Dear design office,

We are a sheet-metal and welding works that builds farm machinery and sells it through dealers to small wine estates and contractors. Many of them own a narrow tractor but can't justify a self-propelled picker. For them we need a towed grape harvester that straddles the row, picks it and carries the crop to the headland. We expect to build 150 a year.

The tractor can't straddle a row, so it drives in the alley beside the one being picked. Rows stand 1.5 to 2.5 m apart. Trellises reach 1.6 m, the fruit hangs between 0.8 and 1.4 m, and posts are up to 70 mm thick. Picking speed is 4 km/h. The ground slopes up to 25% sideways, and the laden machine must climb 25%.

It should carry 3,000 kg of grapes and empty them into trailers with sides up to 2.6 m high. On the road it may be 2.55 m wide at most. Lowered, it has to pass a 3.4 m shed door. Empty mass should stay under 4,000 kg.

The tractors give about 70 kW at a 540 rpm PTO (1 3/8 inch, six splines). They have category 2 lower links (ISO 730), a drawbar clevis to ISO 6489-3, a 12 V ISO 11783 socket from which you may draw 25 A, and a trailer brake coupling to ISO 5676.

Everything that meets the crop lives in acid juice, with stones and canes in it, and is hosed out every evening. Leaves should not end up in the crop. Vines must survive: trunks and posts pass through the machine thousands of times a day. Access and guarding should follow ISO 4254-1, and the operator must be able to stop the machine from the tractor and from the ground behind it.

One limit of our own: nylon mouldings may have walls of 4 mm at most.

Regards,
Product management

**Design reasoning**

**1. What the vineyard loads onto the machine**
The design mass is 3,300 kg. Adding up the groups gives nearer 3,640 kg dry, so I size for 6,640 kg laden. Each wheel then carries 6,640 × 9.81 / 2 = 32.6 kN. The row runs through the middle, so nothing rigid may cross it below the trellis top.

**2. Crop beside the row, not above it**
One bin over the tunnel would start above 2.4 m and put 3 t of crop near 2.7 m, on ground that slopes 25%. Two bins over the wheels have their floors at about 1.3 m and the crop's centre near 1.9 m. They set the width: 2,500 mm over the ribs of their outer walls.

**3. Wheels that lift and level**
A sliding leg needs 700 mm of travel plus some 300 mm of guide above the hub. It would end above 1.5 m, inside the bin. Trailing arms 951 mm long fit below it and give 190 mm down and 510 mm up.
- Need: 32.6 kN × 0.951 m = 31 kN m with the arm level.
- Supply: an 80 mm ram at 200 bar pushes 100 kN. Its shortest lever, 456 mm, gives 46 kN m.
- The wheel stands 280 mm outside the arm. That twists the 160 × 100 × 8 beam with 9.1 kN m, or 41 MPa.

**4. An arm to a tractor in the next alley**
A fixed offset drawbar would suit one row spacing and trail crooked on the road. This one swings 72°, which moves the hitch from the centre line to 1,400 mm left. The steering ram pulls 68.7 kN on at least 145 mm, or 9.9 kN m. A 7.3 kN tractor pull at 800 mm needs 5.8 kN m. The beam also pitches in a knuckle, so the hitch drops as the wheels lift and the machine stays level.

**5. Power across joints that move**
Shafts would have to follow the drawbar, the lifting wheels and a swinging head. I put a PTO pump unit on the lower links and lead oil everywhere.
- At full rating the shaker takes 8.8 kW, the fans 19.7, the augers 2.5 and the conveyors 1.3. The wheels take 15 kW at 4 km/h. At 80% efficiency that is 59 kW.
- The wheel motors give 2 × 3.6 kN m / 0.534 m = 13.5 kN. A laden 25% climb needs 15.8 kN, plus about 5 kN of rolling drag. The tractor pulls the remaining 7.3 kN.

**6. Shaking without breaking vines**
Seven bow rods a side shake the row at up to 600 rpm. The 14 mm crank throw on a 100 mm lever moves the 110 mm rod arms by ±15 mm. A vine spends about a second between the rods at 4 km/h, or ten strokes. The head hangs as a pendulum with 2° each way, so it can follow a crooked row. The gap is about 45 mm at the knee and 75 mm at the exit, where posts leave.
Solid nylon rods of 23.2 × 29 mm would break the 4 mm limit. These have 3.4 mm walls and zigzag ribs, open below so that they drain.

**7. Catching fruit round a trunk**
A fixed floor can't pass a trunk. Two rows of 19 TPU trays lap by about 20 mm over the middle. Each bends aside up to 55° at its moulded web, which is both hinge and spring.
The trays shed onto two chain conveyors with TPU lattice modules. These run rearward to the fans' inlets, forward again below, and up the columns. The drive's 100 N m at 81 mm gives 1.2 kN for both belts. Even 0.8 kg on each of some 22 rising flights weighs only 0.17 kN; the rest is for friction and jams.

**8. Emptying over a trailer's side**
Each bin tips 100° about a shaft at 2,490 mm, which the wheels raise to 3,000 mm. The ram works hardest at the start: 1,500 kg × 9.81 × 1.635 m = 24 kN m, plus about 5 for the bin. The tip ram gives 100 kN × 0.345 m = 34.7 kN m there.
With the drawbar swung in, crop stuck in one raised, tipped bin alone lifts the hitch by about 1,500 × 9.81 × 1.67 / 2.00 = 12.3 kN. Lower links can't hold that down, so a tongue is pinned into the tractor's drawbar clevis. Full bins tip one at a time.

**9. A frame open at the bottom**
The wheel stands 427 mm outside the sill's middle and spreads the frame with up to 13.9 kN m a side. The front posts are 150 × 100 × 10 S355 with the long side across the row. One post taking all of it sees about 86 MPa.

**10. Bought parts, hoses and stops**
Bought: rams, motors, tyres, pump gearbox, chains, bearings, valves, cooler and sensors. The supply hoses hang in a boom's ring; from the valve bank most others run in the slot between column and bin. Holding valves keep the rams. The cooler fan, lamps, dump valve, solenoids and board draw about 19.4 A, plus the sensors. Four stop buttons in series (cab, deck, two at the rear) cut the valve supply.

**Making**
- Frame, arms, drawbar: sawn S355 box and laser-cut plate, welded and powder-coated. Turned bosses take bronze bushes.
- Casings and bins: laser-cut and folded 304, seams pickled. The conveyors' outer walls are screwed on for access.
- Rods, trays, belt modules: injection-moulded. At 2,100, 5,700 and 14,700 a year they earn their moulds.
- Auger flights: 3,900 a year, split rings pressed to one turn and welded to the tube.
- Gears: 42CrMo4, hobbed, hardened and ground. Motor seat and shaft bush are bored in one set-up, which fixes their centres.

**Assembly**
1. Weld and paint the frame; press in its bushes.
2. Build the shaker head on the bench and hang it on two pins.
3. Bolt on both conveyors, lower the drive between them and wrap the coupling chains.
4. Fit trays (right row first), hood, curtains, fans and deck.
5. Pin on arms and rams; fit the wheels.
6. Fit bins with augers, control box, drawbar, valves and cooler.
7. Couple the pump unit, lay hoses and cables, fill and test.

For service, the hood lifts both conveyor lids, the tail bearings slide 100 mm for chain wear, and a capped port at each column's foot lets out wash water and stones.

**Check against the brief**
- Rows 1.5 to 2.5 m: met by the bodywork; the hose bundle's place is to be tested. At 1.5 m the bin is 250 mm from the next row's line, and the hitch reaches the middle of the alley on its left.
- Trellis 1.6 m: met, 1,780 mm clear when fully lowered.
- Fruit 0.8 to 1.4 m: met on level ground, where the lowered rods reach from 1,455 down to 706 mm. Missed on slopes: above about 9% a levelled frame can't bring them down to 0.8 m. At 25% they stop at 706 + 1,030 × 0.25 = 964 mm, and lower rods would foul the trays. Question to the buyer: does fruit on such slopes hang below that?
- Posts 70 mm: the exit is only about 5 mm wider, and the knee must yield about 12 mm a side. To be tested.
- Side slope 25%: levelling met, 515 of 700 mm. Stability to be tested with the taller bins full: their added layer, at 2.46 m, lifts the crop's centre to (1.17 × 1.9 + 0.33 × 2.46) / 1.5 = 2.0 m.
- Climb 25%, 4 km/h, 70 kW: the climb alone is to be tested, with the tractor helping. Picking at full rating on the way up is missed: 59 kW of oil drive and 7.3 kN × 1.11 m/s = 8.1 kW of pull leave under 3 kW for the tractor's own climb. The speed or the fans must come down there; how far is to be worked out.
- 3,000 kg: missed for a level load. The rams and frame are sized for it, but a bin holds only 1.92 m² × 0.611 m = 1.17 m³ struck. At 1,000 kg/m³ each needs 0.33 m³ more: walls, chutes and conveyor heads must rise by 0.33 / (0.611 × 2.25) = 0.24 m, to 3,286 mm lowered. That density is a guess, to be checked on picked crop: under 1,500 / (1.17 + 0.354 × 0.611 × 2.25) = 905 kg/m³ the rise would use up the 0.354 m left between the heads and the door's lintel.
- Trailer 2.6 m: met, lip at 2,908 mm when tipped.
- Width 2.55 m: met by the bodywork, 2,500 mm. The hose bundle bulges further out at its boom: as drawn for picking it lies over 1,300 mm from the middle, where the road allows 1,275. The boom must fold in or be shortened, and the hoses' way with the drawbar swung in be worked out. Door 3.4 m: met, 3,327 mm over the rail when lowered. Whether the taller conveyor heads pass too hangs on the crop's density.
- Mass 4,000 kg: to be weighed. The 3,640 kg dry leaves 360 kg for oil and the additions asked for here, which are to be summed first.
- Tractor interfaces: met for link pins, drawbar tongue and PTO. The brake hose ends in the trailer's half of an ISO 5676 coupling, and the supply lead in a plug for the ISO 11783 socket; neither is drawn. 25 A: met, with about 5 A left for the sensors.
- Juice and washing: mostly 304, nylon, acetal, rubber and polyurethane meet the crop. The coated conveyor floors, spout lips and shaker head are to be tested.
- Clean crop: to be tested.
- Stops: met behind the machine. The cab's button isn't in the model yet: it is to be the same as the others, in a box beside the joystick, with its two wires leaving the supply lead just before the plug. A stop lets the wheels freewheel, so the tractor must hold the machine on a slope: to be tested. It must set the wheels' parking brakes instead, each holding 15.8 × 0.534 / 2 = 4.2 kN m; how they release for the road, and stay released there if a button is pressed or the current fails, is to be worked out.
- ISO 4254-1: missed. The first rung is 985 mm up, and the ladder overhangs its climber by 462 mm and ends under a bin, 860 mm behind the deck. The gears are open toward the deck, and an arm can reach the fan rotors through their outlets. Nobody may be up there while it runs. It needs a removable ladder at the middle of the rear instead, for use off the row, with its first rung within 550 mm of the ground and a walkway to the deck between rails as high as the deck's. A fixed cover must enclose the gears and both chain couplings. The fans need outlet ducts longer than an arm's reach to ISO 13857, tested for clogging. The deck's own rail is high enough: it stands 1,000 mm above the deck, where one that ran level from its feet on the conveyor heads would reach only about 630 mm. But its knee rails begin at the middle posts. Ahead of them a gap some 600 mm long and 970 mm high is open beside each bin, and a person can fall through: it needs a knee rail from each post to the conveyor head.
- Vine and tray life: to be tested. The tray webs need a fatigue trial.
- Nylon walls: met. The bow's walls are 3.4 mm, and its screw sleeves are thickest at their feet, (23.6 − 16.05) / 2 = 3.78 mm. Sleeves of 24.4 mm, on a rod 24 mm wide, would reach 4.2 mm there.

**Open fans, bare gears and wheels that roll free**
The model that follows still lacks the changes asked for above. Ladder, walkway, front knee rails, gear cover, fan ducts, stop brakes, the cab's button, the hose boom and taller bins hold up its release.

design.py (build123d, millimetres) builds the pieces and their assembly, and ends with product, the parts list, where each made piece names the folder of its shop programs. Part 1 of 6:

FILE: design.py
"""Towed row-straddling grape harvester. x: the machine's left, y: rearward, z: up; origin on the ground under the axle."""
import math
from contextlib import contextmanager

from build123d import *


def sin(a):
    return math.sin(math.radians(a))


def cos(a):
    return math.cos(math.radians(a))


def tan(a):
    return math.tan(math.radians(a))


def toward(start, angle, ahead, aside=0):
    """The point that lies ahead of start at an angle, and aside of that line to the left."""
    return (start[0] + ahead * cos(angle) - aside * sin(angle), start[1] + ahead * sin(angle) + aside * cos(angle))


def bearing_of(p, q):
    return math.degrees(math.atan2(q[1] - p[1], q[0] - p[0]))


def meeting(p, angle, q, other):
    """Where the line through p at an angle meets the line through q at the other."""
    return toward(p, angle, math.dist(p, q) * sin(other - bearing_of(p, q)) / sin(other - angle))


def ring_of(radius, angles, centre=(0, 0)):
    return [toward(centre, a, radius) for a in angles]


# ---------------------------------------------------------------- sizes
# Points of the side view are (y, z); sizes across are those of the left side.
T2, T3, T5, T6, T8, T10, T13, T16, T19 = 1.9, 3.04, 4.76, 6.35, 7.94, 9.53, 12.7, 15.88, 19.05  # stock sheet and plate
M6, M8, M10, M12, M16 = 6, 8, 10, 12, 16  # a tapped hole is drawn at its thread's diameter
PITCH = {6: 1, 8: 1.25, 10: 1.5, 12: 1.75, 16: 2}
CLEAR = {4: 4.5, 6: 6.6, 8: 9, 10: 11, 12: 13.5, 16: 17.5, 20: 22}
PLAY = 0.3  # of a pin in a cut hole
RIVET_HOLE = {6: 9, 8: 11, 10: 13}  # thin walls take rivet nuts or weld nuts
WASHER = {8: 1.6, 10: 2}
BIG_PIN, RAM_PIN, SMALL_PIN, SHAFT, HUB_PIN, CROSS_PIN, SMALL_CROSS_PIN, LINCH_PIN = 50, 30, 16, 30, 10, 8, 4, 11
SHAFT_BORE, MOTOR_BORE = SHAFT + 0.03, 25.03  # slip fits of the hubs
FORK_GAP, WIDE_GAP, SMALL_GAP = 61.6, 100, 22
BUSH_FLANGE = 4
UNIT_BOLTS, UNIT_FOOT, UNIT_HEIGHT, UNIT_HOLE = 116.5, 13, 42.2, 40  # oval flange bearing unit, series 206, for M10
MOTOR_BOLTS, MOTOR_PILOT, MOTOR_FOOT, MOTOR_SHAFT, MOTOR_PIN_AT = 106.4, 82.5, 13, 25, 22  # SAE A flange
HUB_D, HUB_LENGTH, HUB_PIN_AT, LEAD_IN = 50, 50, 14, 1.5
KEYED_SHAFT, KEYED_SEAT, KEY, KEY_TOP = 19.05, (12, 51), 4.76, 11.6  # the gear motors' shaft, SAE J744 19-1, long

# Conveyor casings
LINE_X, CASE_WIDTH, CASE_DEPTH, LEAN = 400, 264, 340, 12
CASE_IN, CASE_OUT, CASE_ROOM = LINE_X - CASE_WIDTH / 2, LINE_X + CASE_WIDTH / 2, CASE_WIDTH - 2 * T3
LID_FOOT, LID_BROW, LID_CROWN, HEAD_TAIL = (-935, 2930), (-835, 3230), (-558, 3230), (-300, 2850)
CASE_FLOOR, CASE_KNEE, CASE_SEAM, CASE_END, TROUGH_IN, TROUGH_OUT = 305, 760, 2430, 1190, 590, 690
LEDGE, LEDGE_X = T13, (CASE_ROOM - T13) / 2  # square bars on the outer wall, to which the cross sheets are screwed
LEDGE_SCREWS, SHORT_LEDGE_SCREWS, TOE_LEDGE, HEAD_LEDGE, BACK_LEDGE = range(40, 2040, 222), (20, 140, 260), 400, 130, -108
BACK_LEDGE_SCREWS, LUG, JACK_OUT = [BACK_LEDGE + along for along in LEDGE_SCREWS[1:]], 36 - PLAY, 21
LEDGE_HOLE = 7  # ISO 273 coarse for M6, as the rows are 2 m long
BUMPER = (CASE_END - 20, CASE_FLOOR + 20)
CASING_LUGS = [toward(BUMPER, 0, LUG / 2 - JACK_OUT), (CASE_END - T2 - JACK_OUT, 605)]  # in the tail's bumper and on its shield


def column(z, back=0):
    """The point at height z that lies so far behind the column's front face."""
    return (LID_FOOT[0] - (LID_FOOT[1] - z) * tan(LEAN) + back / cos(LEAN), z)


CHAIN_PITCH, ROLLER, TEETH, MODULE_LINKS, MODULES = 31.75, 10.16, 16, 6, 49  # ISO 1275 C210A
LINKS, PITCH_R = MODULES * MODULE_LINKS, CHAIN_PITCH / 2 / sin(180 / TEETH)
HEAD, CORNER_R = column(2800, CASE_DEPTH / 2), 230
CORNER = column(CASE_FLOOR + CASE_DEPTH / 2 + CORNER_R, CASE_DEPTH / 2 + CORNER_R)
FLAT_RUN = (LINKS - TEETH) * CHAIN_PITCH / 2 - math.sqrt(math.dist(HEAD, CORNER) ** 2 - CORNER_R ** 2) - CORNER_R * math.radians(90 + LEAN)
TAIL = (round(CORNER[0] + FLAT_RUN), CORNER[1] - CORNER_R)  # with new chains
CHAIN_IN, CHAIN_ROOT, CHAIN_OUT, CHAIN_WIDTH, CHAIN_X = 73.8, 86, 88.9, 22, 114  # side plates 15.1 high
CHAIN_TAB, CHAIN_TAB_TOP, CHAIN_TAB_HOLE = (24.2, 25.4, 2), PITCH_R + 11.1, 15.9  # attachment A-1 of ASME B29.100: reach, length, thickness
MODULE_LENGTH, MODULE_WIDTH, MODULE_PLATE, LATTICE_PITCH = 176, 200, 5, 35
EAR, EAR_X, EAR_END = (-20, 12), CHAIN_X - CHAIN_TAB_HOLE, 112.5
FLIGHT, FLIGHT_SPAN, FLIGHT_WALL, FLIGHT_Y = 66.5, 224, 5, -11  # the flights pass 3 from the casing and 4 from its liners
CHEEK_X, CHEEK_END, DIVIDER_WIDTH = 88, 14, 176
GUIDE_THICK, GUIDE_DEPTH, DIVIDER_R, TIE_D, HEAD_BOSS = T13, 38, CHAIN_TAB_TOP - 2.5, 25, 56
TROUGH_TIES, COLUMN_TIES = [(y, TAIL[1]) for y in (430, -100, -850)], [column(z, CASE_DEPTH / 2) for z in (900, 1700, 2520)]
LINER, LINER_PITCH, LINER_SCREWS = (CHAIN_OUT + PLAY, CASE_DEPTH / 2 - T3 - 0.5), 693, (175, 515)  # short lengths, which may grow in the heat
OUTER_LINER = LINER[1] - LEDGE - 3  # ends above the ledge and its weld
LINERS = [(toward(start, angle, k * LINER_PITCH), angle) for start, angle in ((toward(HEAD, 270 - LEAN, 12), 270 - LEAN), ((CORNER[0], TAIL[1]), 0))
          for k in range(3)]
COLUMN_LINER_SCREWS, TROUGH_LINER_SCREWS = ([toward(at, angle, along, -CHAIN_OUT - 18) for at, angle in part for along in LINER_SCREWS]
                                            for part in (LINERS[:3], LINERS[3:]))
CORNER_LINER_SCREWS = ring_of(CORNER_R + CHAIN_OUT + 18, (195, 245), CORNER)
INNER_GUIDE_SCREWS = ring_of(CORNER_R - CHAIN_OUT - GUIDE_DEPTH / 2, (205, 232), CORNER)
OUTER_GUIDE_SCREWS = ring_of(CORNER_R + CHAIN_IN - GUIDE_DEPTH / 2, (195, 248), CORNER)
RAIL_SCREWS = [(y, TAIL[1] + CHAIN_IN - 15) for y in (-780, 0, 620)]
HANGER_Y, HANGER_Z, PAD_BOLTS = (-560, 420), 580, 70
TAIL_RAMP, BACK_TOP, TAIL_SCREWS = 95, 2680, [(x, 565) for x in (-85, 85)]
PAD_SCREWS = [(along, aside) for along in (-225, -160, -95) for aside in (-38, 38)]
HEAD_PAD_SCREWS = [toward(HEAD, 90 - LEAN, *at) for at in PAD_SCREWS]
TAKE_UP, SLIDE_FRONT, SLIDE_ROW = 100, -255, 33  # the tail bearings slide back by 2% of chain wear, which is also one module's six links
JACK_REACH, JACK_SCREW = 15, 130
JACK_Y, SLIDE_SCREW_Y = TAIL[0] + SLIDE_FRONT + 3 - JACK_REACH, (-135, -95)
SLIDE_SCREWS = [(along, s * SLIDE_ROW) for along in SLIDE_SCREW_Y for s in (-1, 1)]
DRAIN_Y, DRAIN_D = -880, 100
INLET_WALL_Y, PORT, PORTS = 640, 30, range(651, 1150, 38)  # ISO 13857: squares of 30 lie 120 or more from the fan's blades
TAIL_PAD_SCREWS = [toward(TAIL, 0, *at) for at in SLIDE_SCREWS]
STAY_Z, STAY_BOLTS = 2150, (292, 328)
WINDOW, PANE_LAP = (125, 2590, 2785), 12
HEAD_DOUBLER, DOUBLER_SCREWS = [(-880, 2970), (-690, 3060), (-690, 2815), (-825, 2650), (-950, 2755)], [(-725, 3000), (-845, 2945), (-900, 2850), (-815, 2695)]
COLUMN_EYE = (-505, 2305)
PROW_TOP, PROW_FOOT, PROW_RISE, PROW_X, PROW_STAYS = 2000, 490, 130, 385, (990, 1630)
CHUTE_TOP, CHUTE_SLOPE, CHUTE_LENGTH, CHUTE_Y = 2640, 33, 315, (-642, -70)
APRON, APRON_LAP, APRON_SCREWS = 92, 30, (-600, -356, -112)
CHUTE_BEARS, CHUTE_STAY_Y = (10, CHUTE_LENGTH - APRON_LAP - 10), -140  # how far down its slope ledge and stay carry the chute
BACK_SLOPE = bearing_of(LID_CROWN, HEAD_TAIL)
TRAYS, TRAY_PITCH, TRAY_FIRST, TRAY_SHINGLE, TRAY_SEAT, TRAY_BOSS, TRAY_WALL = 19, 130, -1320, 5, 42, 33, 5
TRAY_SLOPE = {1: 19, -1: 12}  # the left row's tips lie over the right row's
TRAY_HINGE, TRAY_WEB, TRAY_PEG, TRAY_REACH, TRAY_KEEL, TRAY_RIB, TRAY_GRIP = 45, (9, 3), 18, 258, 115, 200, 25
TRAY_RIM, TRAY_BEND, TRAY_SWING, TRAY_RAIL_END = 4.5, 28, 55, CASE_END - 8  # rim and rib pass in the gap of 6.3 between two paddles

# Frame
POST, STUB_WIDTH, STUB_IN, SILL_Z, SILL_HEIGHT, RAIL_Z = 100, 140, 290, 620, 150, 2310
SILL_IN, FRAME_WALL, HEAVY_WALL, FRONT_POST_X = CASE_OUT + T13 + T8, 8, 10, LINE_X + (SILL_HEIGHT - POST) / 2
SILL_OUT, SILL_TOP, RAIL_TOP = SILL_IN + POST, SILL_Z + SILL_HEIGHT, RAIL_Z + POST
POST_FOOT, POST_BACK = SILL_TOP + POST, CASE_DEPTH + T13 + T8
CHUTE_BOLTS = [(LINE_X + x, RAIL_TOP + 45) for x in (-20, 20)]
REAR_Y, SILL_FRONT, SILL_LONG, RAIL_END = 620, -1080, -1380, 1850
REAR_FACE = REAR_Y + POST / 2
FRONT_POST, FRONT_FOOT_Y = [column(z, POST_BACK + POST / 2) for z in (POST_FOOT, RAIL_Z - T8)], column(POST_FOOT, POST_BACK + 60)[0]
ARCH_CROWN, ARCH_FOOT, ARCH_R, ARCH_HOLE = 2165, 1930, 190, 48
TOP_RAIL = (column(RAIL_Z + POST / 2, POST_BACK), (RAIL_END, RAIL_Z + POST / 2))
RAKE = ((REAR_FACE, 1380), (1640, RAIL_Z))
RAKE_ANGLE = bearing_of(*RAKE)
BRACE = ((LINE_X - POST / 2, 1960), (110, RAIL_Z))
CURTAIN_Y, CURTAIN_X, CURTAIN_Z, CURTAIN_SCREWS = (-650, 525), 520, 2332, (-580, -220, 140, 490)
FLAP_X, FLAP_SCREWS, FLAP_THICK = 310, (795, 845), 5
DECK_Z, BEARER_X, DECK_SCREWS, TREAD, TREAD_PITCH = RAIL_TOP + 100, 190, (-240, 200, 640), (30, 5, 2), 52
DECK_THICK, OUTRIGGER_Y = 3.42, (440, DECK_SCREWS[2])
DECK = [(-208, -280), (208, -280), (208, 110), (440, 420), (440, 700), (-440, 700), (-440, 420), (-208, 110)]
GUARD_Y, GUARD_X, GUARD_HEIGHT = (-30, 245), 430, 80
HAND_D, HAND_Z, HAND_R, MID_POST_Y, KNEE_Z = 33.7, 3500, 85, 295, 2990  # the rail's top lies 1000 above the deck
HAND_FOOT = toward(LID_CROWN, BACK_SLOPE, 190)
HAND_BEND = toward(HAND_FOOT, BACK_SLOPE, 0, 100)
HAND_RAIL = [toward(HAND_FOOT, BACK_SLOPE, 0, T5), HAND_BEND, (HAND_BEND[0], HAND_Z), (1210, HAND_Z), (1400, 2560),
             (1400, RAIL_TOP)]
MAST, MAST_TOP = (BEARER_X + 20 + 12, -60), 3040
LAMP_Y, LAMP_Z, LAMP_BOX, LAMP_X, LAMP_GUARD_DROP = 1130, 800, (360, 170, 70), 825, 75
REAR_WORK_LAMP, DECK_STOP_Z, TAB = (-LINE_X, 1090), 3020, 55
TILT_SENSOR_Y, TILT_SCREWS = -1080, [(0, y) for y in (-36, 36)]
LADDER, LADDER_X, RUNGS = ((LAMP_Y - 32, LAMP_Z + LAMP_BOX[1] / 2), (1560, 2210)), (700, 985), (90, 385, 680, 975, 1270)
LADDER_ANGLE = bearing_of(*LADDER)
LADDER_STAY = toward(LADDER[0], LADDER_ANGLE, 1350)
DISC_DROP, DISC_SCREWS = 190, [(x, 60) for x in (-40, 40)]
RISER_D, RISER, HOSE_RAIL_Y = 26.9, [(760, 1250), (REAR_Y + 28, 1250), (REAR_Y + 28, 2750), (540, 2750)], (-672, 548)

# Wheels and trailing arms
TYRE_R, TYRE_WIDTH, WHEEL_X, WHEEL_FACE, STUD_CIRCLE, LUGS = 534, 400, 1030, 1040, 275, 18
ARM_X, ARM_PIVOT, ARM_HEIGHT, ARM_LUG, LIFT_BASE = 750, (-950, 580), 160, (800, 150), (-770, 1170)
ARM_LENGTH, ARM_ANGLE, ARM_TAIL = math.dist(ARM_PIVOT, (0, TYRE_R)), bearing_of(ARM_PIVOT, (0, TYRE_R)), 60
LIFT_EYE = toward(ARM_PIVOT, ARM_ANGLE, *ARM_LUG)
LIFT_RANGE = [-33, 11.5]  # 510 up, which brings the bins' pivot to 3000, and 190 down
TOWER_GAP, TOWER_Y, TOWER_BOLTS = 2 * (ARM_X - SILL_OUT - T13), (-860, -660), [(x, z) for x in (-55, 55) for z in (940, 1060)]
TOWER_OUT = ARM_X + TOWER_GAP / 2 + T13
TOWER_NOSE, SHELF_Z, BULKHEAD = -1040, SILL_Z + (SILL_HEIGHT + WIDE_GAP) / 2, 120  # the shelf lies level with the upper steering lug
SHELF_Y, TOWER_STAY, STAY_WIDTH = (TOWER_NOSE + 5, TOWER_Y[1]), ((TOWER_Y[1], 1090), (390, 700)), 80
WHEEL_BOLTS = ring_of(135, (50, 80, 110, 250, 280, 310))
BOSS_D, BOSS_SEAT = 100, 58

# Drawbar and pump unit
BAR_PIVOT, BAR_Z, BAR_SWING, BAR_LENGTH, BAR_HEIGHT, HITCH_Z = (800, -1400), SILL_Z + SILL_HEIGHT / 2, 23, 1200, 120, 450
BAR_ANGLE, BAR_RANGE, BAR_LEVER, STEER_BASE = BAR_SWING - 90, [-65, 7], toward((0, 0), 100, 190), (950, -720)
# Points in the drawbar's own plane are (ahead of its upright pivot, z). Its beam pitches in a knuckle, as far as the wheels lift
BAR_ROOT, KNUCKLE, KNUCKLE_GAP, KNUCKLE_NECK, LEVEL_BASE, LEVEL_RANGE = (65, 350), (100, 490), SILL_HEIGHT, (125, 580), (100, 330), [-10, 28]
BALL, BALL_R, BALL_RISE, EYE_SHANK, EYE_TILT = (BAR_LENGTH, HITCH_Z), 42, 35, 110, sum(LEVEL_RANGE) / 2
BEAM_ANGLE = bearing_of(KNUCKLE, BALL) - math.degrees(math.asin(BALL_RISE / math.dist(KNUCKLE, BALL)))
BAR_BEAM = (toward(KNUCKLE, BEAM_ANGLE, 70), meeting(KNUCKLE, BEAM_ANGLE, toward(BALL, EYE_TILT, -EYE_SHANK - T13), EYE_TILT + 90))
LEVEL_LUG = (470, -115)
LEVEL_EYE = toward(KNUCKLE, BEAM_ANGLE, *LEVEL_LUG)
STEER_EYE, HITCH = toward(BAR_PIVOT, BAR_ANGLE, *BAR_LEVER), toward(BAR_PIVOT, BAR_ANGLE, BAR_LENGTH)
STOCK_Y, STOCK_X, STOCK_LENGTH, PTO_Z = -140, 200, 740, 700  # from the hitch
TONGUE_Y, TONGUE_SLOT, TONGUE_TOP, TONGUE_RIB_X = STOCK_Y - 230, 80, HITCH_Z - WIDE_GAP / 2 - T13, 62
TANK_Y, TANK_Z, TANK_TOP, TANK_WIDTH, TANK_CHAMFER = (-60, 340), (880 + T5, 1200), 400, 470, 90
LID_AT, LID_D, FILTER_AT, BREATHER_AT = (-240, 120), 275, (35, 110), (-72, 185)
FILTER_SCREWS, LID_SCREWS = ring_of(52, (0, 180)), ring_of(LID_D / 2 - 17, range(0, 360, 60))
GASKET, GASKET_SQUEEZED, SUCTION_AT, SUCTION_D, SUCTION_LENGTH = 3, 2.4, (-110, 175), 60.3, 45
STAND_AT, STAND_FOOT = (300, STOCK_Y - POST / 2 - 30), 330
TANK_SCREWS = [(s * STOCK_X, y) for s in (1, -1) for y in (TANK_Y[0] - 20, TANK_Y[1] + 20)]
PUMPS = ((-105, 300), (105, 290))  # where each lies and how far it reaches
GEARBOX_BOLTS = [(x, z) for x in (-120, 120) for z in (PTO_Z - 70, PTO_Z + 70)]

# Cooler cover, hose boom, black box
COVER_TOP, COVER_X, COVER_WIDTH, COVER_LENGTH, COVER_DEPTH, COVER_LEAN = (-1245, 1865), 794, 492, 1115, 90, 16
VENT, VENT_PITCH, VENT_COUNT, COOLER_TAB, SKIRT_TOP = (12, -300), 28, 12, 7, 1270
COVER_LATCH = (-16, -725)
COVER_SCREWS = [(x, y) for x in (-205, 215) for y in (-70, -600)] + [COVER_LATCH]
COOLER_BOLTS = [(VENT[0] + x, VENT[1] + y) for x in (-120, 120) for y in (-200, 200)]
BOOM_POST, BOOM_Z, BOOM_TIP, SKIRT_STAY = (600, -1170), 2040, (1170, -1320), (-720, 1000)
BOOM_ANGLE, HANGER_AT, HOSE_RING, HOSE_DROP, TRIM = bearing_of(BOOM_POST, BOOM_TIP), 520, 190, 110, 4
BANK_X, BANK_Z, BANK_DEPTH, BANK_ROWS, BANK_BOLTS = (-90, 280), (840, 1240), 125, (1160, 960), [(x, z) for x in (-55, 55) for z in (860, 1060)]
SECTIONS, SECTION_PITCH, SECTION_HEIGHT, PORT_GAP = 9, 34, 150, 50  # in each row, the last of all a spare
BOX_X, BOX_Y, BOX_Z = (-1000, -552), (-1320, TOWER_Y[0]), (875, 1260)
BOARD_SIZE, BOARD_AT, BOARD_HOLES = (160, 110), (-1090, 1080), [(x, y) for x in (-74, 74) for y in (-49, 49)] + [(-4, -35.5)]
BOARD_THICK, STANDOFF_HOLE, TERMINAL_X, TERMINAL_Y = 1.6, 7.1, (45, 0, -45), -47
DOOR_SCREW_X, DOOR_SCREWS, GLANDS = BOX_X[0] + 22, (-1240, -940), [(-640, BOARD_AT[0] - x) for x in TERMINAL_X]
JUNCTION_SCREWS, DOOR_FOAM = [(x, 0) for x in (-100, 100)], 4.5

# Shaker head, all of it
SWING_Z, SWING_Y, SWING, BUFFER_X, BUFFER_HEIGHT = 2255, (-615, 500), 2, 250, 45
SWING_BOSSES = (FORK_GAP - 2 * BUSH_FLANGE - 1.6, 45)  # the front boss locates the head along the row; the rear one floats in its fork
ROOF_Z, ROOF_Y, ROOF_WIDTH = 2050, (-645, 540), 660
ROOF_TOP, BAR_LOW, LEG_Y = ROOF_Z + T8, 780, (-130, 200)
UPRIGHT_X, SHAKER_Y, ANCHOR_Y, UPRIGHT_Z, ROD_ARM = 270, 400, -480, (810, 2030), 110
RODS, ROD_FIRST, ROD_PITCH, ROD_WIDTH, ROD_HEIGHT, PINCH_GAP, ROD_KNEE, ROD_GRIP = 7, 880, 120, 23.2, 29, 40, -170, 55
ROD_WALL, ROD_RIB, ROD_RIBS, ROD_LAND, ROD_DRAFT = 3.4, 1.8, 56, 5, 0.6
ROD_LEAN, EXIT_GAP, SLEEVE_D, SLEEVE_HEIGHT, HEAD_TUBE = ROD_HEIGHT * tan(ROD_DRAFT), 80, 23.6, 35, (80, 60, 5)
CLAMPED_SLEEVE, DISC_SPRING = 29.4, (31.5, 16.3, 1.75)  # DIN 2093 A; a pair in series is 4.9 high when free
SUPPORT = (24, 17, 1.5)  # the washer under them, DIN 988
DISC_PAIR = SLEEVE_HEIGHT - CLAMPED_SLEEVE - SUPPORT[2]
LEVER, LEVER_Z, THROW, ECCENTRIC_D, BIG_END, BIG_END_WIDTH = 100, 2135, 14, 70, 100, 16
CRANK_Y, COLLAR = SHAKER_Y - LEVER, T13 / 2 + 3
BIG_END_SEAT, SMALL_END_SEAT, KEEPER_SCREW, KEEPER_TAP = BIG_END, SMALL_PIN + 4, (0, 25), 14  # the big end's seat is H6: only its inner ring is pressed
BIG_END_R, BIG_END_BOLTS = 70, ring_of(60, (65, 115, 245, 295))
CONROD, CONROD_THICK = math.hypot(UPRIGHT_X, THROW), BIG_END_WIDTH - 0.3  # faced thinner than its bearing, so that the covers always pinch the ring
BRIDGE_Y, BRIDGE_TOP, BRIDGE_FOOT, BRIDGE_WIDTH = (170, 430), 2196, 55, 380
BRIDGE_BOLTS = [(x, y) for x in (-130, 130) for y in (BRIDGE_Y[0] - 40, BRIDGE_Y[1] + 40)]
STOOL_TOP, STOOL_X, STOOL_BOLTS = 2331, 120, [(x, y) for x in (-168, 168) for y in (-35, 35)]
FLYWHEEL_D, FLYWHEEL_Z, PICK_UP_R, MUFF_Z, MUFF_PIN_Z = 220, 2279, 80, (2241, STOOL_TOP - 12), 2256
PICK_UP_GAP, PICK_UP_LENGTH, PICK_UP_THREAD = 1.5, 62, 50
CRANK_Z, PINCH_Y, SHOULDER = (2052, 2272), -180, 20.2

# Conveyor drive and hood
MODULE, WHEEL_TEETH, PINION_TEETH, BACKLASH = 4, 54, 18, 0.3
CENTRES = MODULE * (WHEEL_TEETH + PINION_TEETH) / 2
DRIVE_X, PINION_AT, DRIVE_BAR = 55, toward(HEAD, -45, CENTRES), (-470, 2790)
COUPLING_X, COUPLING_GAP, COUPLING_HUB, COUPLING_PIN_AT = 171, 7.4, 36, 24
HEAD_BUSH_SEAT, HEAD_BUSH_FLANGE, END_PLAY, PILOT_SEAT = SHAFT + 4, 2, 0.5, MOTOR_PILOT + 0.05
GEAR_X = DRIVE_X + T13 + HEAD_BUSH_FLANGE + END_PLAY
DRIVE_ARM_X = COUPLING_GAP / 2 + COUPLING_HUB + END_PLAY + HEAD_BUSH_FLANGE - COUPLING_X
DRIVE_BAR_BOLTS = [(DRIVE_BAR[0] + y, DRIVE_BAR[1]) for y in (-55, 55)]
HEAD_TIE = (-885, 2928)
HEAD_TIE_BOLTS = [toward(HEAD_TIE, 0, y) for y in (42, 72)]
HOOD = [(-962, 2950), (-842, 3236), (-545, 3236), (-400, 3020)]
HOOD_WIDTH, HOOD_RANGE, HOOD_ANGLE = 518, [0, 70], bearing_of(*HOOD[:2])
HOOD_PIVOT, LID_ANGLE = toward(LID_FOOT, 90 - LEAN, 0, 5), bearing_of(LID_FOOT, LID_BROW)
HOOD_BAR, HOOD_EYE, HOOD_BASE = toward(HOOD[0], HOOD_ANGLE, 190, -T2 - 20), toward(HOOD[0], HOOD_ANGLE, 190, -85), (DRIVE_BAR[0], 2880)
HOOD_SCREWS, HINGE_SCREWS = (-200, 200), (-90, 0, 90)
PANEL_TOP, PANEL_LEAN, PANEL_HEIGHT, PANEL_HALF, PANEL_HOLES = (-975, 2900), 7.5, 425, CASE_IN - T10, ((50, 60), (290, 40))
PANEL_SCREWS = [toward(PANEL_TOP, 90 - PANEL_LEAN, -down, -back) for down, back in PANEL_HOLES]
ROW_SENSOR_DIP, ROW_SENSOR_TOE = 35, 12

# Fans
FAN, FAN_R, FAN_Z, FAN_END, ROTOR_R, BLADES = (420, 895), 170, (700, 870), 225, 150, 6
FAN_SLOTS, FAN_HOOD_SCREWS = (925, 990), [(FAN_END - 25, FAN_Z[0] + z) for z in range(27, 140, 36)]
FAN_LIP_SCREWS = [(x, FAN_END - 13) for x in (-150, -50, 50, 150)]
OUTLET_END, INLET_D, INLET_SKIRT, INLET_FRONT = FAN_END + 90, 200, 42, REAR_FACE + 12 - FAN[1]
CUT_OFF = ((70, 150), (FAN_R - 8, OUTLET_END - 15))

# Bins
BIN_IN, BIN_OUT = 590, 1205
BIN_X, BIN_ROOM = (BIN_IN + BIN_OUT) / 2, BIN_OUT - BIN_IN - 2 * T2
BIN_LIP, BIN_EAVE, BIN_BROW, BIN_CHIN, BIN_TOE = (-797, 2434), (-820, 2368), (-1040, 2328), (-1040, 2095), (-880, 1310)
BIN_HEEL, BIN_HIP, BIN_SPOUT, BIN_TIP = (600, 1420), (1400, 2290), (1600, 2695), (1830, 2765)
SPOUT_ANGLE, FLOOR_ANGLE, HEEL_R = bearing_of(BIN_SPOUT, BIN_TIP), bearing_of(BIN_TOE, BIN_HEEL), 200
BRIDGE_PLATE, BIN_RIM, BIN_TIE, FLOOR_RIBS = (526, 820, 2540), ((-767, 2335), (506, 2420)), (-150, 1820), (560, 1000)
BIN_TIE_D, WALE, WALE_DROP = 24, (150, 50, 2), 20
RIB, RIB_ANGLE, RIB_LENGTH, RIB_DEPTH = (-1030, 2110), 5.8, 1755, 45
HINGE_BOLTS = [[toward(RIB, RIB_ANGLE, RIB_LENGTH + a, row) for a in (50, 120, 190, 350, 420, 490)] for row in (-75, 75)]
BIN_PIVOT, BIN_SHAFT, DRUM_X, DRUM_D, TIP_RANGE = (1785, 2490), 80, (240, 460), 120, [0, 100]
BIN_TUBE, BIN_TUBE_WALL = 83, 16  # cold-drawn
TIP_X, TIP_EYE = DRUM_X[1] + BUSH_FLANGE + 1.5 + T13 + FORK_GAP / 2, toward(BIN_PIVOT, 185, 450)
TIP_STUB, TIP_BASE = toward(RAKE[0], RAKE_ANGLE, 185), toward(RAKE[0], RAKE_ANGLE, 185, 105)
BIN_SHAFT_END, LEVER_TIE, TORQUE_TUBE = DRUM_X[0] - BUSH_FLANGE - 35, toward(BIN_PIVOT, 185, 250, 14), (1625, 2425)
AUGER, AUGER_Y, AUGER_TUBE, AUGER_PITCH, AUGER_TURNS, AUGER_PORT = (800, 2210), (-1010, 700), 70, 126, 13, 156
FLIGHT_WIDTH, FLIGHT_THICK, FLIGHT_START = 38, T3, -963
FLIGHT_R = (AUGER_TUBE + FLIGHT_WIDTH) / 2 + 0.1
AUGER_SCREWS, CAP_X = ring_of(91, [22.5 + 45 * k for k in range(8)]), 1073
PORT_COVER_D, SEAL_D, SEAL_WIDTH, MOTOR_PLATE_D, SPACER = 206, 90, 10, 164, (58, 76, 22)
AUGER_FLOAT, AUGER_SEAT = 6, 40  # the tail's end play takes up the welded lengths' errors
AUGER_BUSH_Y = AUGER_Y[1] + 12 + AUGER_FLOAT
RIM_DROP, PATCH_AT, SPOUT_BOLTS = 15, 525, [(45, 32), (80, 32)]
SEAM_SCREWS = [(x, 17) for x in range(-260, 261, 130)]
REST_Y, REST_HEIGHT, REST_BEAM = sum(TOWER_Y) / 2, 40, toward(BIN_TOE, FLOOR_ANGLE, 140, -20)
TOWER_TOP = toward(REST_BEAM, FLOOR_ANGLE, -42, -12)[1] - 8 - REST_HEIGHT - T16  # the rest beam's lowest edge lies on the buffer

# Pivot pins: diameter and grip
PINS = {"Arm pin": (BIG_PIN, TOWER_GAP + 2 * T13), "Drawbar pin": (BIG_PIN, SILL_HEIGHT + 2 * T13), "Tower pin": (RAM_PIN, TOWER_GAP + 2 * T13),
        "Fork pin": (RAM_PIN, FORK_GAP + 2 * T13), "Long fork pin": (RAM_PIN, WIDE_GAP + 2 * T13), "Hood pin": (SMALL_PIN, SMALL_GAP + 2 * T6),
        "Knuckle pin": (RAM_PIN, KNUCKLE_GAP + 2 * T13)}
COLLARS = {BIG_PIN: ("Large pin collar", 70), RAM_PIN: ("Pin collar", 50), SMALL_PIN: ("Small pin collar", 28)}

# Rams: bore, rod, length when closed, stroke, pin, widths of the base eye and the rod eye
RAMS = {"Lift": (80, 45, 668, 425, RAM_PIN, TOWER_GAP - 1.6, FORK_GAP - 1.6), "Tip": (80, 45, 1055, 690, RAM_PIN, FORK_GAP - 1.6, FORK_GAP - 1.6),
        "Steering": (80, 45, 555, 230, RAM_PIN, WIDE_GAP - 1.6, WIDE_GAP - 1.6), "Hood": (40, 20, 395, 235, SMALL_PIN, SMALL_GAP - 1, SMALL_GAP - 1),
        "Pinch": (32, 16, 270, 60, SMALL_PIN, 20, 20), "Levelling": (80, 45, 380, 115, RAM_PIN, KNUCKLE_GAP - 1.6, FORK_GAP - 1.6)}


# ---------------------------------------------------------------- sketches and features that many pieces share
def rounded_path(points, closed=True):
    """Lines through points; a third number rounds that corner."""
    spots, edges, ends = [Vector(p[0], p[1]) for p in points], [], []
    for k, p in enumerate(points):
        here = spots[k]
        if len(p) < 3:
            ends.append((here, None, here))
            continue
        a, b = (spots[k - 1] - here).normalized(), (spots[(k + 1) % len(spots)] - here).normalized()
        half = a.get_angle(b) / 2
        ends.append((here + a * (p[2] / tan(half)), here + (a + b).normalized() * (p[2] / sin(half) - p[2]), here + b * (p[2] / tan(half))))
    for k, (first, middle, last) in enumerate(ends):
        if middle is not None:
            edges.append(Edge.make_three_point_arc(first, middle, last))
        following = ends[(k + 1) % len(ends)][0]
        if (closed or k + 1 < len(ends)) and (following - last).length > 1e-6:
            edges.append(Edge.make_line(last, following))
    return Wire(edges)


def outline(points):
    area = sum(p[0] * q[1] - q[0] * p[1] for p, q in zip(points, [*points[1:], points[0]]))
    return Face(rounded_path(points if area > 0 else points[::-1]))


def oblong(x0, x1, y0, y1, r=0):
    return [(x, y, r) if r else (x, y) for x, y in ((x0, y0), (x1, y0), (x1, y1), (x0, y1))]


def eased(points, r):
    return [p if len(p) > 2 else (*p, r) for p in points]


def disc(d, centre=(0, 0)):
    return oblong(centre[0] - d / 2, centre[0] + d / 2, centre[1] - d / 2, centre[1] + d / 2, d / 2)


def slot(centre, d, travel):
    return oblong(centre[0] - travel - d / 2, centre[0] + travel + d / 2, centre[1] - d / 2, centre[1] + d / 2, d / 2)


def link(p, q, r, r_end=None):
    """A bar with round ends about p and q."""
    angle, length, r_end = bearing_of(p, q), math.dist(p, q), r_end or r
    lean = math.degrees(math.asin((r - r_end) / length))
    wide, narrow = r * tan(45 + lean / 2), r_end * tan(45 - lean / 2)
    return [(*toward(p, angle, -r, -wide), r), (*toward(q, angle, r_end, -narrow), r_end), (*toward(q, angle, r_end, narrow), r_end),
            (*toward(p, angle, -r, wide), r)]


def sheet_section(path, thick):
    """The section of a bent sheet that lies on the left of the path; a third number is that bend's inner radius."""
    angles = [bearing_of(p, q) for p, q in zip(path, path[1:])]
    near, far = [path[0]], [toward(path[0], angles[0], 0, thick)]
    for p, before, after in zip(path[1:], angles, angles[1:]):
        turn, inner = (after - before + 180) % 360 - 180, p[2] if len(p) > 2 else 1.6 * thick
        near.append((*p[:2], inner + thick * (turn > 0)))
        far.append((*toward(p, before + turn / 2, 0, thick / cos(turn / 2)), inner + thick * (turn < 0)))
    return outline([*near, path[-1], toward(path[-1], angles[-1], 0, thick), *far[::-1]])


def prism(points, plane, start, end):
    return Solid.extrude(plane.offset(start) * outline(points), plane.z_dir * (end - start))


def rod(d, start, way, length):
    return Solid.make_cylinder(d / 2, length, Plane(origin=start, z_dir=way))


def block(x0, x1, y0, y1, z0, z1):
    return Solid.make_box(x1 - x0, y1 - y0, z1 - z0, Plane(origin=(x0, y0, z0)))


def cross_hole(z, d=CROSS_PIN):
    return rod(d, (-150, 0, z), (1, 0, 0), 300)


def plate(points, thick, *holes, windows=()):
    """A flat piece on z = 0. Each of holes is a diameter and its places."""
    with BuildPart() as part:
        with BuildSketch():
            add(outline(points))
            for d, spots in holes:
                with Locations(*spots):
                    Circle(d / 2, mode=Mode.SUBTRACT)
            if windows:
                add([outline(w) for w in windows], mode=Mode.SUBTRACT)
        extrude(amount=thick)
    return part.part


def folded(path, thick, width, *cuts, plane=Plane.YZ):
    """A bent sheet, drawn in the side view unless another plane is given, and as wide to each side of it."""
    with BuildPart() as part:
        extrude(plane * sheet_section(path, thick), amount=width / 2, both=True)
        if cuts:
            add(list(cuts), mode=Mode.SUBTRACT)
    return part.part.clean()


def channel(width, depth, thick, y0, y1, *cuts):
    """A channel along y: its web's outer face is z = 0, its flanges hang down."""
    path = [(width / 2, -depth), (width / 2, 0), (-width / 2, 0), (-width / 2, -depth)]
    return folded(path, thick, y1 - y0, *cuts, plane=Plane.XZ.offset(-(y0 + y1) / 2))


def span(p, q, start=None, end=None):
    """Length and mitres of a member from p to q, whose ends lie on faces that run at these angles."""
    angle = bearing_of(p, q)
    return (math.dist(p, q), *(0 if a is None else (angle - a) % 180 - 90 for a in (start, end)))


def member(w, h, wall, length, start=0, end=0, holes=()):
    """A sawn box section along z. Each of holes, (face, z, aside, d), pierces one wall."""
    with BuildPart() as part:
        with BuildSketch(Plane.XY.offset(-w)):
            RectangleRounded(w, h, 2 * wall)
            RectangleRounded(w - 2 * wall, h - 2 * wall, wall, mode=Mode.SUBTRACT)
        extrude(amount=length + 2 * w)
        split(bisect_by=Plane(origin=(0, 0, 0), z_dir=(-sin(start), 0, cos(start))), keep=Keep.TOP)
        split(bisect_by=Plane(origin=(0, 0, length), z_dir=(-sin(end), 0, cos(end))), keep=Keep.BOTTOM)
        for (dx, dy), z, aside, d in holes:
            add(rod(d, (aside * abs(dy), aside * abs(dx), z), (dx, dy, 0), w + h), mode=Mode.SUBTRACT)
    made = part.part
    made.stock = {"section": {"type": "box", "w": w, "h": h, "wall": wall, "r": 2 * wall}, "from": 0, "to": length, "start": {"mitre": start},
                  "end": {"mitre": end}}
    return made


def tube(d, wall, length, *cuts, mitre=0):
    """Sawn tube along z, or bar if it has no wall."""
    with BuildPart() as part:
        with BuildSketch():
            Circle(d / 2)
            if wall:
                Circle(d / 2 - wall, mode=Mode.SUBTRACT)
        extrude(amount=length + d)
        split(bisect_by=Plane(origin=(0, 0, length), z_dir=(-sin(mitre), 0, cos(mitre))), keep=Keep.BOTTOM)
        if cuts:
            add(list(cuts), mode=Mode.SUBTRACT)
    made = part.part
    made.stock = {"section": {"type": "tube", "d": d, "wall": wall} if wall else {"type": "round", "d": d}, "from": 0, "to": length, "end": {"mitre": mitre}}
    return made


def bent_tube(points, d, wall, radius):
    path = rounded_path([points[0], *eased(points[1:-1], radius), points[-1]], closed=False)
    with BuildPart() as part:
        with BuildSketch(Plane(origin=points[0], z_dir=Vector(*points[1]) - Vector(*points[0]))):
            Circle(d / 2)
            Circle(d / 2 - wall, mode=Mode.SUBTRACT)
        sweep(path=path)
    made = part.part
    made.stock = {"points": points, "d": d, "wall": wall, "radius": radius}
    return made


def turned(points, *cuts):
    """A round piece about z from (r, z) points; a third number chamfers that corner."""
    profile = []
    for k, p in enumerate(points):
        neighbours = (points[k - 1], points[(k + 1) % len(points)])
        profile += [toward(p, bearing_of(p, q), p[2]) for q in neighbours] if len(p) > 2 else [p]
    with BuildPart() as part:
        revolve(Plane.XZ * outline(profile), Axis.Z)
        if cuts:
            add(list(cuts), mode=Mode.SUBTRACT)
    made = part.part
    made.stock = {"profile": profile}
    return made


def unit(*solids, less=()):
    """The outside of a bought part."""
    with BuildPart() as part:
        add(list(solids))
        if less:
            add(list(less), mode=Mode.SUBTRACT)
    return part.part


def post(d, z0, z1, x=0, y=0):
    return rod(d, (x, y, z0), (0, 0, 1), z1 - z0)


def boss(d, seat, length, seat_length, greased=False):
    """A thick tube with a seat for a bush in each end. A nipple on +x fills the room between the bushes with grease."""
    r, half = seat / 2, length / 2
    relief = [(r, half - seat_length), (r - 2, half - seat_length), (r - 2, seat_length - half), (r, seat_length - half)] if seat_length < half else []
    return turned([(r, -half, 1), (d / 2, -half, 1), (d / 2, half, 1), (r, half, 1), *relief], *[rod(M8, (0, 0, 0), (1, 0, 0), d)] * greased)


def bright_shaft(length, pins):
    """Ground bar, h6, with a lead-in at each end and a cross hole for each hub."""
    return turned([(0, 0), (SHAFT / 2, 0, LEAD_IN), (SHAFT / 2, length, LEAD_IN), (0, length)], *[cross_hole(z, HUB_PIN) for z in pins])


def hub(d, bore, z0, z1, pin_at, pin=CROSS_PIN):
    return turned([(bore / 2, z0, 0.5), (d / 2, z0, 1), (d / 2, z1, 1), (bore / 2, z1, 0.5)], cross_hole(pin_at, pin))


def keeper(d):
    """The spring pin that keeps a pivot pin of this size."""
    return CROSS_PIN if d > SMALL_PIN else SMALL_CROSS_PIN


def pivot_pin(d, grip):
    """A headed pin: its head bears on z = 0, and its keeper passes through the collar beyond the grip."""
    r, head, tip = (d - 0.1) / 2, d / 2 + 5, -grip - 2.5 * keeper(d) - 2
    return turned([(0, tip), (r, tip, 1.5), (r, 0), (head, 0), (head, 8, 1), (0, 8)], cross_hole(-grip - 1.25 * keeper(d), keeper(d)))


def pin_collar(d):
    return hub(COLLARS[d][1], d + PLAY, -2.5 * keeper(d), 0, -1.25 * keeper(d), keeper(d))


def unit_holes(centre, angle, d=M10):
    return (UNIT_HOLE, [centre]), (d, ring_of(UNIT_BOLTS / 2, (angle, angle + 180), centre))


def motor_holes(centre, angle, d=M12, pilot=MOTOR_PILOT + PLAY):
    return (pilot, [centre]), (d, ring_of(MOTOR_BOLTS / 2, (angle, angle + 180), centre))


PLUS_X, MINUS_X, PLUS_Y, MINUS_Y = (1, 0), (-1, 0), (0, 1), (0, -1)  # the faces of a box section


# ---------------------------------------------------------------- frame
def make_left_sill():
    return member(SILL_HEIGHT, POST, HEAVY_WALL, REAR_FACE - SILL_LONG, holes=[(PLUS_X, TILT_SENSOR_Y + y - SILL_LONG, 0, M6) for _, y in TILT_SCREWS])


def make_right_sill():
    return member(SILL_HEIGHT, POST, HEAVY_WALL, REAR_FACE - SILL_FRONT)


def make_post_foot():
    return member(STUB_WIDTH, POST, HEAVY_WALL, SILL_OUT - STUB_IN, holes=[(PLUS_X, FLAP_X - STUB_IN, z - SILL_TOP - POST / 2, M8) for z in FLAP_SCREWS])


def make_foot_plug():
    """Keeps the juice out of the post's foot, and its section square."""
    half, high = (STUB_WIDTH - PLAY) / 2 - HEAVY_WALL, (POST - PLAY) / 2 - HEAVY_WALL
    return plate(oblong(-half, half, -high, high, HEAVY_WALL), T6)


def make_front_post():
    """The sill's section, with its long side across the row, against the spread of the wheels."""
    return member(POST, SILL_HEIGHT, HEAVY_WALL, *span(*FRONT_POST, 0, 0))


def make_post_cap():
    """Closes each front post, and the drawbar's root."""
    return plate(oblong(-SILL_HEIGHT / 2, SILL_HEIGHT / 2, -POST / 2, POST / 2, 12), T8)


def make_portal_arch():
    """Lies on both front posts, and makes their corners stiff. The columns are bolted to it, and the head's front pin goes in through its middle."""
    inside, outside = LINE_X - POST / 2, FRONT_POST_X + SILL_HEIGHT / 2 - 25
    top, crown, foot = (up_column(z) for z in (RAIL_TOP, ARCH_CROWN, ARCH_FOOT))
    half = [(inside - 30, crown, ARCH_R), (inside + 25, foot, 10), (outside, foot, 10), (outside, up_column(RAIL_Z), 10), (LINE_X + POST / 2, top, 10)]
    return plate(half + [(-p[0], *p[1:]) for p in half[::-1]], T8, (ARCH_HOLE, [(0, up_column(SWING_Z) + (T13 + T8 / 2) * tan(LEAN))]),
                 (CLEAR[10], [(s * x, up_column(STAY_Z)) for s in (1, -1) for x in STAY_BOLTS]))


def make_rear_post():
    return member(POST, POST, FRAME_WALL, RAIL_Z - POST_FOOT, holes=[(MINUS_X, z - POST_FOOT, 0, M8) for z in FAN_SLOTS])


def make_top_rail():
    return member(POST, POST, FRAME_WALL, *span(*TOP_RAIL, 90 - LEAN), holes=[(PLUS_X, y - TOP_RAIL[0][0], 0, M8) for y in (GUARD_Y[0] - 15, GUARD_Y[1] + 15)])


def make_cross_member():
    return member(POST, POST, 6, 2 * LINE_X - POST)


def make_front_cross_member():
    return member(POST, POST, FRAME_WALL, 2 * LINE_X - POST, holes=[(face, LINE_X - POST / 2 + x, 0, d) for face, d,
        spots in ((MINUS_Y, M8, (-BUFFER_X, BUFFER_X)), (PLUS_Y, M6, [x for x, _ in JUNCTION_SCREWS])) for x in spots])


def make_raked_arm():
    return member(120, POST, FRAME_WALL, *span(*RAKE, 90, 0))


def make_knee_brace():
    return member(60, 60, 4, *span(*BRACE, 90, 0))


def make_curtain_rail():
    return member(40, CURTAIN_X - LINE_X - POST / 2, 4, CURTAIN_Y[1] - CURTAIN_Y[0],
                  holes=[(PLUS_Y, y - CURTAIN_Y[0], 0, RIVET_HOLE[8]) for y in CURTAIN_SCREWS])


def make_deck_bearer():
    front = SWING_Y[0] - POST / 2
    return member(DECK_Z - RAIL_TOP, 40, 4, REAR_FACE - front, holes=[(PLUS_X, y - front, 0, RIVET_HOLE[8]) for y in DECK_SCREWS])


def make_deck_outrigger():
    return member(40, DECK_Z - RAIL_TOP, 4, DECK[4][0] - BEARER_X - 20)


def make_casing_hanger():
    return plate(oblong(-60, 60, HANGER_Z - 30, SILL_TOP - 25, 10), T8, (CLEAR[12], [(s * PAD_BOLTS / 2, HANGER_Z) for s in (1, -1)]))


def make_tower_plate():
    front, back = TOWER_Y
    corners = [(TOWER_NOSE, 490, 50), (front, 490, 50), (back, SILL_Z - 10, 30), (back, TOWER_TOP), (front, TOWER_TOP), (front, 800, 20),
               (TOWER_NOSE, SILL_TOP, 20)]
    return plate(corners, T13, (BIG_PIN + PLAY, [ARM_PIVOT]), (RAM_PIN + PLAY, [LIFT_BASE]))

def make_tower_web():
    return plate(oblong(-TOWER_GAP / 2, TOWER_GAP / 2, SHELF_Z + T13, TOWER_TOP), T13, (M10, sorted({*TOWER_BOLTS, *BANK_BOLTS})))


def make_tower_shelf():
    """Over the arm's pivot. With the web and two bulkheads it boxes the outer plate to the inner one, and so to the sill."""
    return plate(oblong(-TOWER_GAP / 2, TOWER_GAP / 2, *SHELF_Y), T13)


def make_tower_bulkhead():
    """One under the shelf's front edge, and one on its rear edge."""
    return plate(oblong(-TOWER_GAP / 2, TOWER_GAP / 2, 0, BULKHEAD), T13)


def make_tower_stay():
    """Takes the lift ram's thrust from the tower's head to the rear of the sill."""
    (y, z), foot = TOWER_STAY
    angle, half = bearing_of(*TOWER_STAY), STAY_WIDTH / 2
    return plate([(y, z + half / cos(angle)), (y, z - half / cos(angle)), *[(*toward(foot, angle, 30, e * half), 30) for e in (-1, 1)]], T13)


def make_tower_cap():
    return plate(oblong(-TOWER_GAP / 2 - 5, TOWER_GAP / 2 + 5, *TOWER_Y, 5), T16, (M16, [(0, REST_Y)]))


def make_tower_gusset():
    """Leads the wheel's overhanging moment into the sill."""
    return plate([(SILL_IN + 12, SILL_TOP), (SILL_OUT, SILL_TOP), (SILL_OUT, 1150), (SILL_OUT - 12, 1150), (SILL_IN + 12, SILL_TOP + 20)], T13)


def make_swing_lug():
    return plate([(-70, RAIL_Z), (-38, SWING_Z - 38, 30), (38, SWING_Z - 38, 30), (70, RAIL_Z)], T13, (RAM_PIN + PLAY, [(0, SWING_Z)]))


def make_drum_base():
    return plate(oblong(DRUM_X[0] + 5, LINE_X + POST / 2 - 12, 1480, RAIL_END, 10), T13)


def make_drum_saddle():
    y, z = BIN_PIVOT
    foot = RAIL_TOP + T13
    cradle = [(y + DRUM_D / 2, z), (y + DRUM_D / 2, z - DRUM_D / 2, DRUM_D / 2), (y - DRUM_D / 2, z - DRUM_D / 2, DRUM_D / 2), (y - DRUM_D / 2, z)]
    return plate([(1495, foot), (y + 80, foot), (y + 80, z), *cradle, (y - 85, z), (1495, foot + 15)], T13)


def make_hinge_drum():
    return boss(DRUM_D, BIN_SHAFT + 10, DRUM_X[1] - DRUM_X[0], 60, greased=True)


def make_ram_stub():
    return member(120, POST, FRAME_WALL, 122)


def make_ram_lug():
    """Stands on y = 0; the pin lies 55 above."""
    return plate([(-44, 0), (44, 0), (31, 86, 30), (-31, 86, 30)], T13, (RAM_PIN + PLAY, [(0, 55)]))


def make_drawbar_bracket():
    x, y = BAR_PIVOT
    return plate([(SILL_IN + 12, -1215, 8), (SILL_IN + 12, SILL_LONG + 8, 8), (x - 50, y - 75, 60), (x + 72, y - 72, 60), (x + 72, y + 50, 40),
                  (SILL_OUT + 40, -1215, 20)], T13, (BIG_PIN + PLAY, [BAR_PIVOT]))


def make_steering_lug():
    """Runs the whole length of the tower's box."""
    (x, y), (front, back) = STEER_BASE, SHELF_Y
    return plate([(TOWER_OUT, front), (TOWER_OUT + 20, front), (x + 40, y - 50, 30), (x + 40, back, 6), (TOWER_OUT, back)], T13, (RAM_PIN + PLAY, [STEER_BASE]))


def make_steering_web():
    """Joins the two lugs behind the ram's eye."""
    return plate(oblong(TOWER_OUT, STEER_BASE[0] + 30, BAR_Z - WIDE_GAP / 2, BAR_Z + WIDE_GAP / 2), T13)


def make_lamp_arm():
    return member(40, 40, 3, LAMP_Y - T3 - 480)


def make_lamp_bracket():
    width, height, depth = LAMP_BOX
    return channel(height, depth, T3, -width / 2, width / 2, post(CLEAR[8], -5, 1, 0, 90), post(22.5, -5, 1, 0, -40))


def make_lamp_bracket_end():
    _, height, depth = LAMP_BOX
    return plate(oblong(-depth, 0, -height / 2, height / 2, 8), T3)


def make_lamp_guard():
    half = LAMP_BOX[0] / 2 - 20
    return bent_tube([(-half, 0), (-half, -LAMP_GUARD_DROP), (half, -LAMP_GUARD_DROP), (half, 0)], 21.3, 2, 45)


def tab(hole):
    """Stands on y = 0, and carries a lamp or a button."""
    return plate([(-25, 0), (25, 0), (25, TAB + 25, 12), (-25, TAB + 25, 12)], T3, (hole, [(0, TAB)]))


def make_lamp_tab():
    return tab(CLEAR[8])


def make_button_tab():
    return tab(22.5)


def make_ladder_stile():
    return member(45, 25, 2.5, *span(*LADDER, 0))


def make_ladder_rung():
    return member(30, 30, 2.5, LADDER_X[1] - LADDER_X[0] - 25)


def make_ladder_stay():
    return member(40, 40, 3, LADDER_X[0] - 12.5 - LINE_X - POST / 2)


def make_disc_hanger():
    return plate(oblong(-102, 102, -105, DISC_DROP + 14, 10), T3, (CLEAR[6], DISC_SCREWS))


def make_speed_disc():
    return plate(disc(200), T2, (CLEAR[6], DISC_SCREWS))


def make_hand_rail():
    return bent_tube(HAND_RAIL, HAND_D, 2.6, HAND_R)


def make_rail_foot():
    return plate(oblong(-55, 55, -28, 28, 8), T5, (CLEAR[8], [(x, 0) for x in (-40, 40)]))


def make_rail_post():
    return tube(HAND_D, 2.6, HAND_Z - HAND_D / 2 - RAIL_TOP)


def make_cross_rail():
    return tube(26.9, 2.3, 2 * LINE_X - HAND_D)


def make_knee_rail():
    """From the rail post to the raked rear leg."""
    top, foot = HAND_RAIL[3:5]
    rake = bearing_of(foot, top)
    return tube(26.9, 2.3, foot[0] + (KNEE_Z - foot[1]) / tan(rake) - HAND_D / 2 / sin(rake) - MID_POST_Y - HAND_D / 2, mitre=90 - rake)


def make_beacon_mast():
    return tube(24, 2, MAST_TOP - RAIL_TOP - 10)


def make_wash_riser():
    """Takes the washing water up to the deck; a hose is clamped on each end."""
    return bent_tube(RISER, RISER_D, 2.3, 55)


def make_hose_rail():
    """The hoses in the slot beside the bin are tied to its holes."""
    face, edge = LINE_X + POST / 2, CASE_OUT + 5
    corners = [(face, RAIL_TOP - 16), (edge, RAIL_TOP - 16, 8), (edge, 2110, 8), (edge - 30, 2110, 8), (edge - 30, RAIL_Z + 16, 8), (face, RAIL_Z + 16)]
    return plate(corners, T6, (CLEAR[8], [(edge - 15, z) for z in range(2135, 2380, 60)]))


def make_boom_post():
    return member(50, 50, 4, BOOM_Z - SILL_TOP)


def make_hose_boom():
    return member(40, 40, 3, math.dist(BOOM_POST, BOOM_TIP) + 25)


def hose_window(grown):
    return oblong(-HOSE_RING / 2 - grown, HOSE_RING / 2 + grown, -HOSE_DROP - 50 - grown, -HOSE_DROP + 55 + grown, 48 + grown)


def make_hose_hanger():
    half, low = HOSE_RING / 2 + TRIM + 12, -HOSE_DROP - TRIM - 62
    return plate([(-20, 0), (20, 0), *eased([(half, -44), (half, low), (-half, low), (-half, -44)], 58)], T6, windows=[hose_window(TRIM)])


def make_cooler_web():
    upper, lower = (toward(COVER_TOP, 90 - COVER_LEAN, -down, -T2 - T10) for down in (110, 560))
    face = BOOM_POST[1] - 25
    return plate([upper, lower, (face, lower[1] - 60), (face, upper[1])], T6)


def make_cooler_frame():
    half = VENT_PITCH * VENT_COUNT / 2
    (x, y), (first, *others) = COVER_LATCH, oblong(-228, 232, -630, -40, 10)
    tongue = [(x - 30, first[1], 10), (x - 15, y - 15, 10), (x + 15, y - 15, 10), (x + 30, first[1], 10)]
    return plate([first, *tongue, *others], T10, (M8, COVER_SCREWS + COOLER_BOLTS),
                 windows=[oblong(VENT[0] - half, VENT[0] + half, VENT[1] - half, VENT[1] + half, 10)])


def make_skirt_stay():
    length = COVER_X + COVER_WIDTH / 2 - TOWER_OUT
    return tube(25, 0, length, post(M8, length - 26, length))


def tread_bars():
    """Place and angle of each raised bar of the deck."""
    inside = outline(DECK)
    spots = [(i * TREAD_PITCH, DECK[0][1] + 48 + j * TREAD_PITCH, 45 if (i + j) % 2 else 135) for i in range(-8, 9) for j in range(18)]
    return [(x, y, a) for x, y, a in spots if all(inside.is_inside((x + dx, y + dy)) for dx in (-23, 23) for dy in (-23, 23))
            and all(math.dist((abs(x), y), (BEARER_X, at)) > 36 for at in DECK_SCREWS)]


def make_deck():
    """Tread bars embossed one by one, where mill tread plate has groups of five"""
    def bar(z):
        x, y, high = TREAD[0] / 2, TREAD[1] / 2, TREAD[2]
        return Solid.make_loft([outline(oblong(-x - grow, x + grow, -y - grow, y + grow)).outer_wire().translate((0, 0, z + high - grow))
                                for grow in (high, 0)], ruled=True)
    places = [Pos(x, y) * Rot(0, 0, a) for x, y, a in tread_bars()]
    with BuildPart() as part:
        add(plate(DECK, DECK_THICK, (CLEAR[8], [(s * BEARER_X, y) for s in (1, -1) for y in DECK_SCREWS])))
        add([at * bar(DECK_THICK) for at in places])
        add([at * bar(0) for at in places], mode=Mode.SUBTRACT)
    return part.part


def make_hose_guard():
    (y0, y1), z = GUARD_Y, RAIL_TOP
    path = [(y0 - 30, z), (y0, z), (y0 + 35, z + GUARD_HEIGHT), (y1 - 35, z + GUARD_HEIGHT), (y1, z), (y1 + 30, z)]
    return folded(path, T2, 270, *[post(CLEAR[8], z - 1, z + 3, x, y) for x in (LINE_X - GUARD_X, GUARD_X - LINE_X) for y in (y0 - 15, y1 + 15)])


def make_curtain():
    """Its hem hangs inside the trough."""
    top, low = CURTAIN_Z + 20, TROUGH_OUT - 25
    return plate([(CURTAIN_Y[0], top), (CURTAIN_Y[0], 2100), column(POST_FOOT, POST_BACK + 150), (column(POST_FOOT, POST_BACK + 150)[0], low),
                  (CURTAIN_Y[1], low), (CURTAIN_Y[1], top)], 1.5, (CLEAR[8], [(y, CURTAIN_Z) for y in CURTAIN_SCREWS]))


def make_curtain_strip():
    return plate(oblong(*CURTAIN_Y, CURTAIN_Z - 18, CURTAIN_Z + 18, 4), T3, (CLEAR[8], [(y, CURTAIN_Z) for y in CURTAIN_SCREWS]))


def make_tunnel_flap():
    return plate(eased([(30, 745), (140, 712), (FLAP_X + 25, 712), (FLAP_X + 25, 1000), (30, 1000)], 10), FLAP_THICK, (CLEAR[8], [(FLAP_X, z) for z in FLAP_SCREWS]))


def make_flap_strip():
    return plate(oblong(FLAP_X - 18, FLAP_X + 18, 745, 990, 4), T3, (CLEAR[8], [(FLAP_X, z) for z in FLAP_SCREWS]))


# ---------------------------------------------------------------- pins
def make_arm_pin():
    return pivot_pin(*PINS["Arm pin"])


def make_drawbar_pin():
    return pivot_pin(*PINS["Drawbar pin"])


def make_tower_pin():
    return pivot_pin(*PINS["Tower pin"])


def make_knuckle_pin():
    return pivot_pin(*PINS["Knuckle pin"])


def make_fork_pin():
    return pivot_pin(*PINS["Fork pin"])


def make_long_fork_pin():
    return pivot_pin(*PINS["Long fork pin"])


def make_hood_pin():
    return pivot_pin(*PINS["Hood pin"])


def make_large_pin_collar():
    return pin_collar(BIG_PIN)


def make_pin_collar():
    return pin_collar(RAM_PIN)


def make_small_pin_collar():
    return pin_collar(SMALL_PIN)
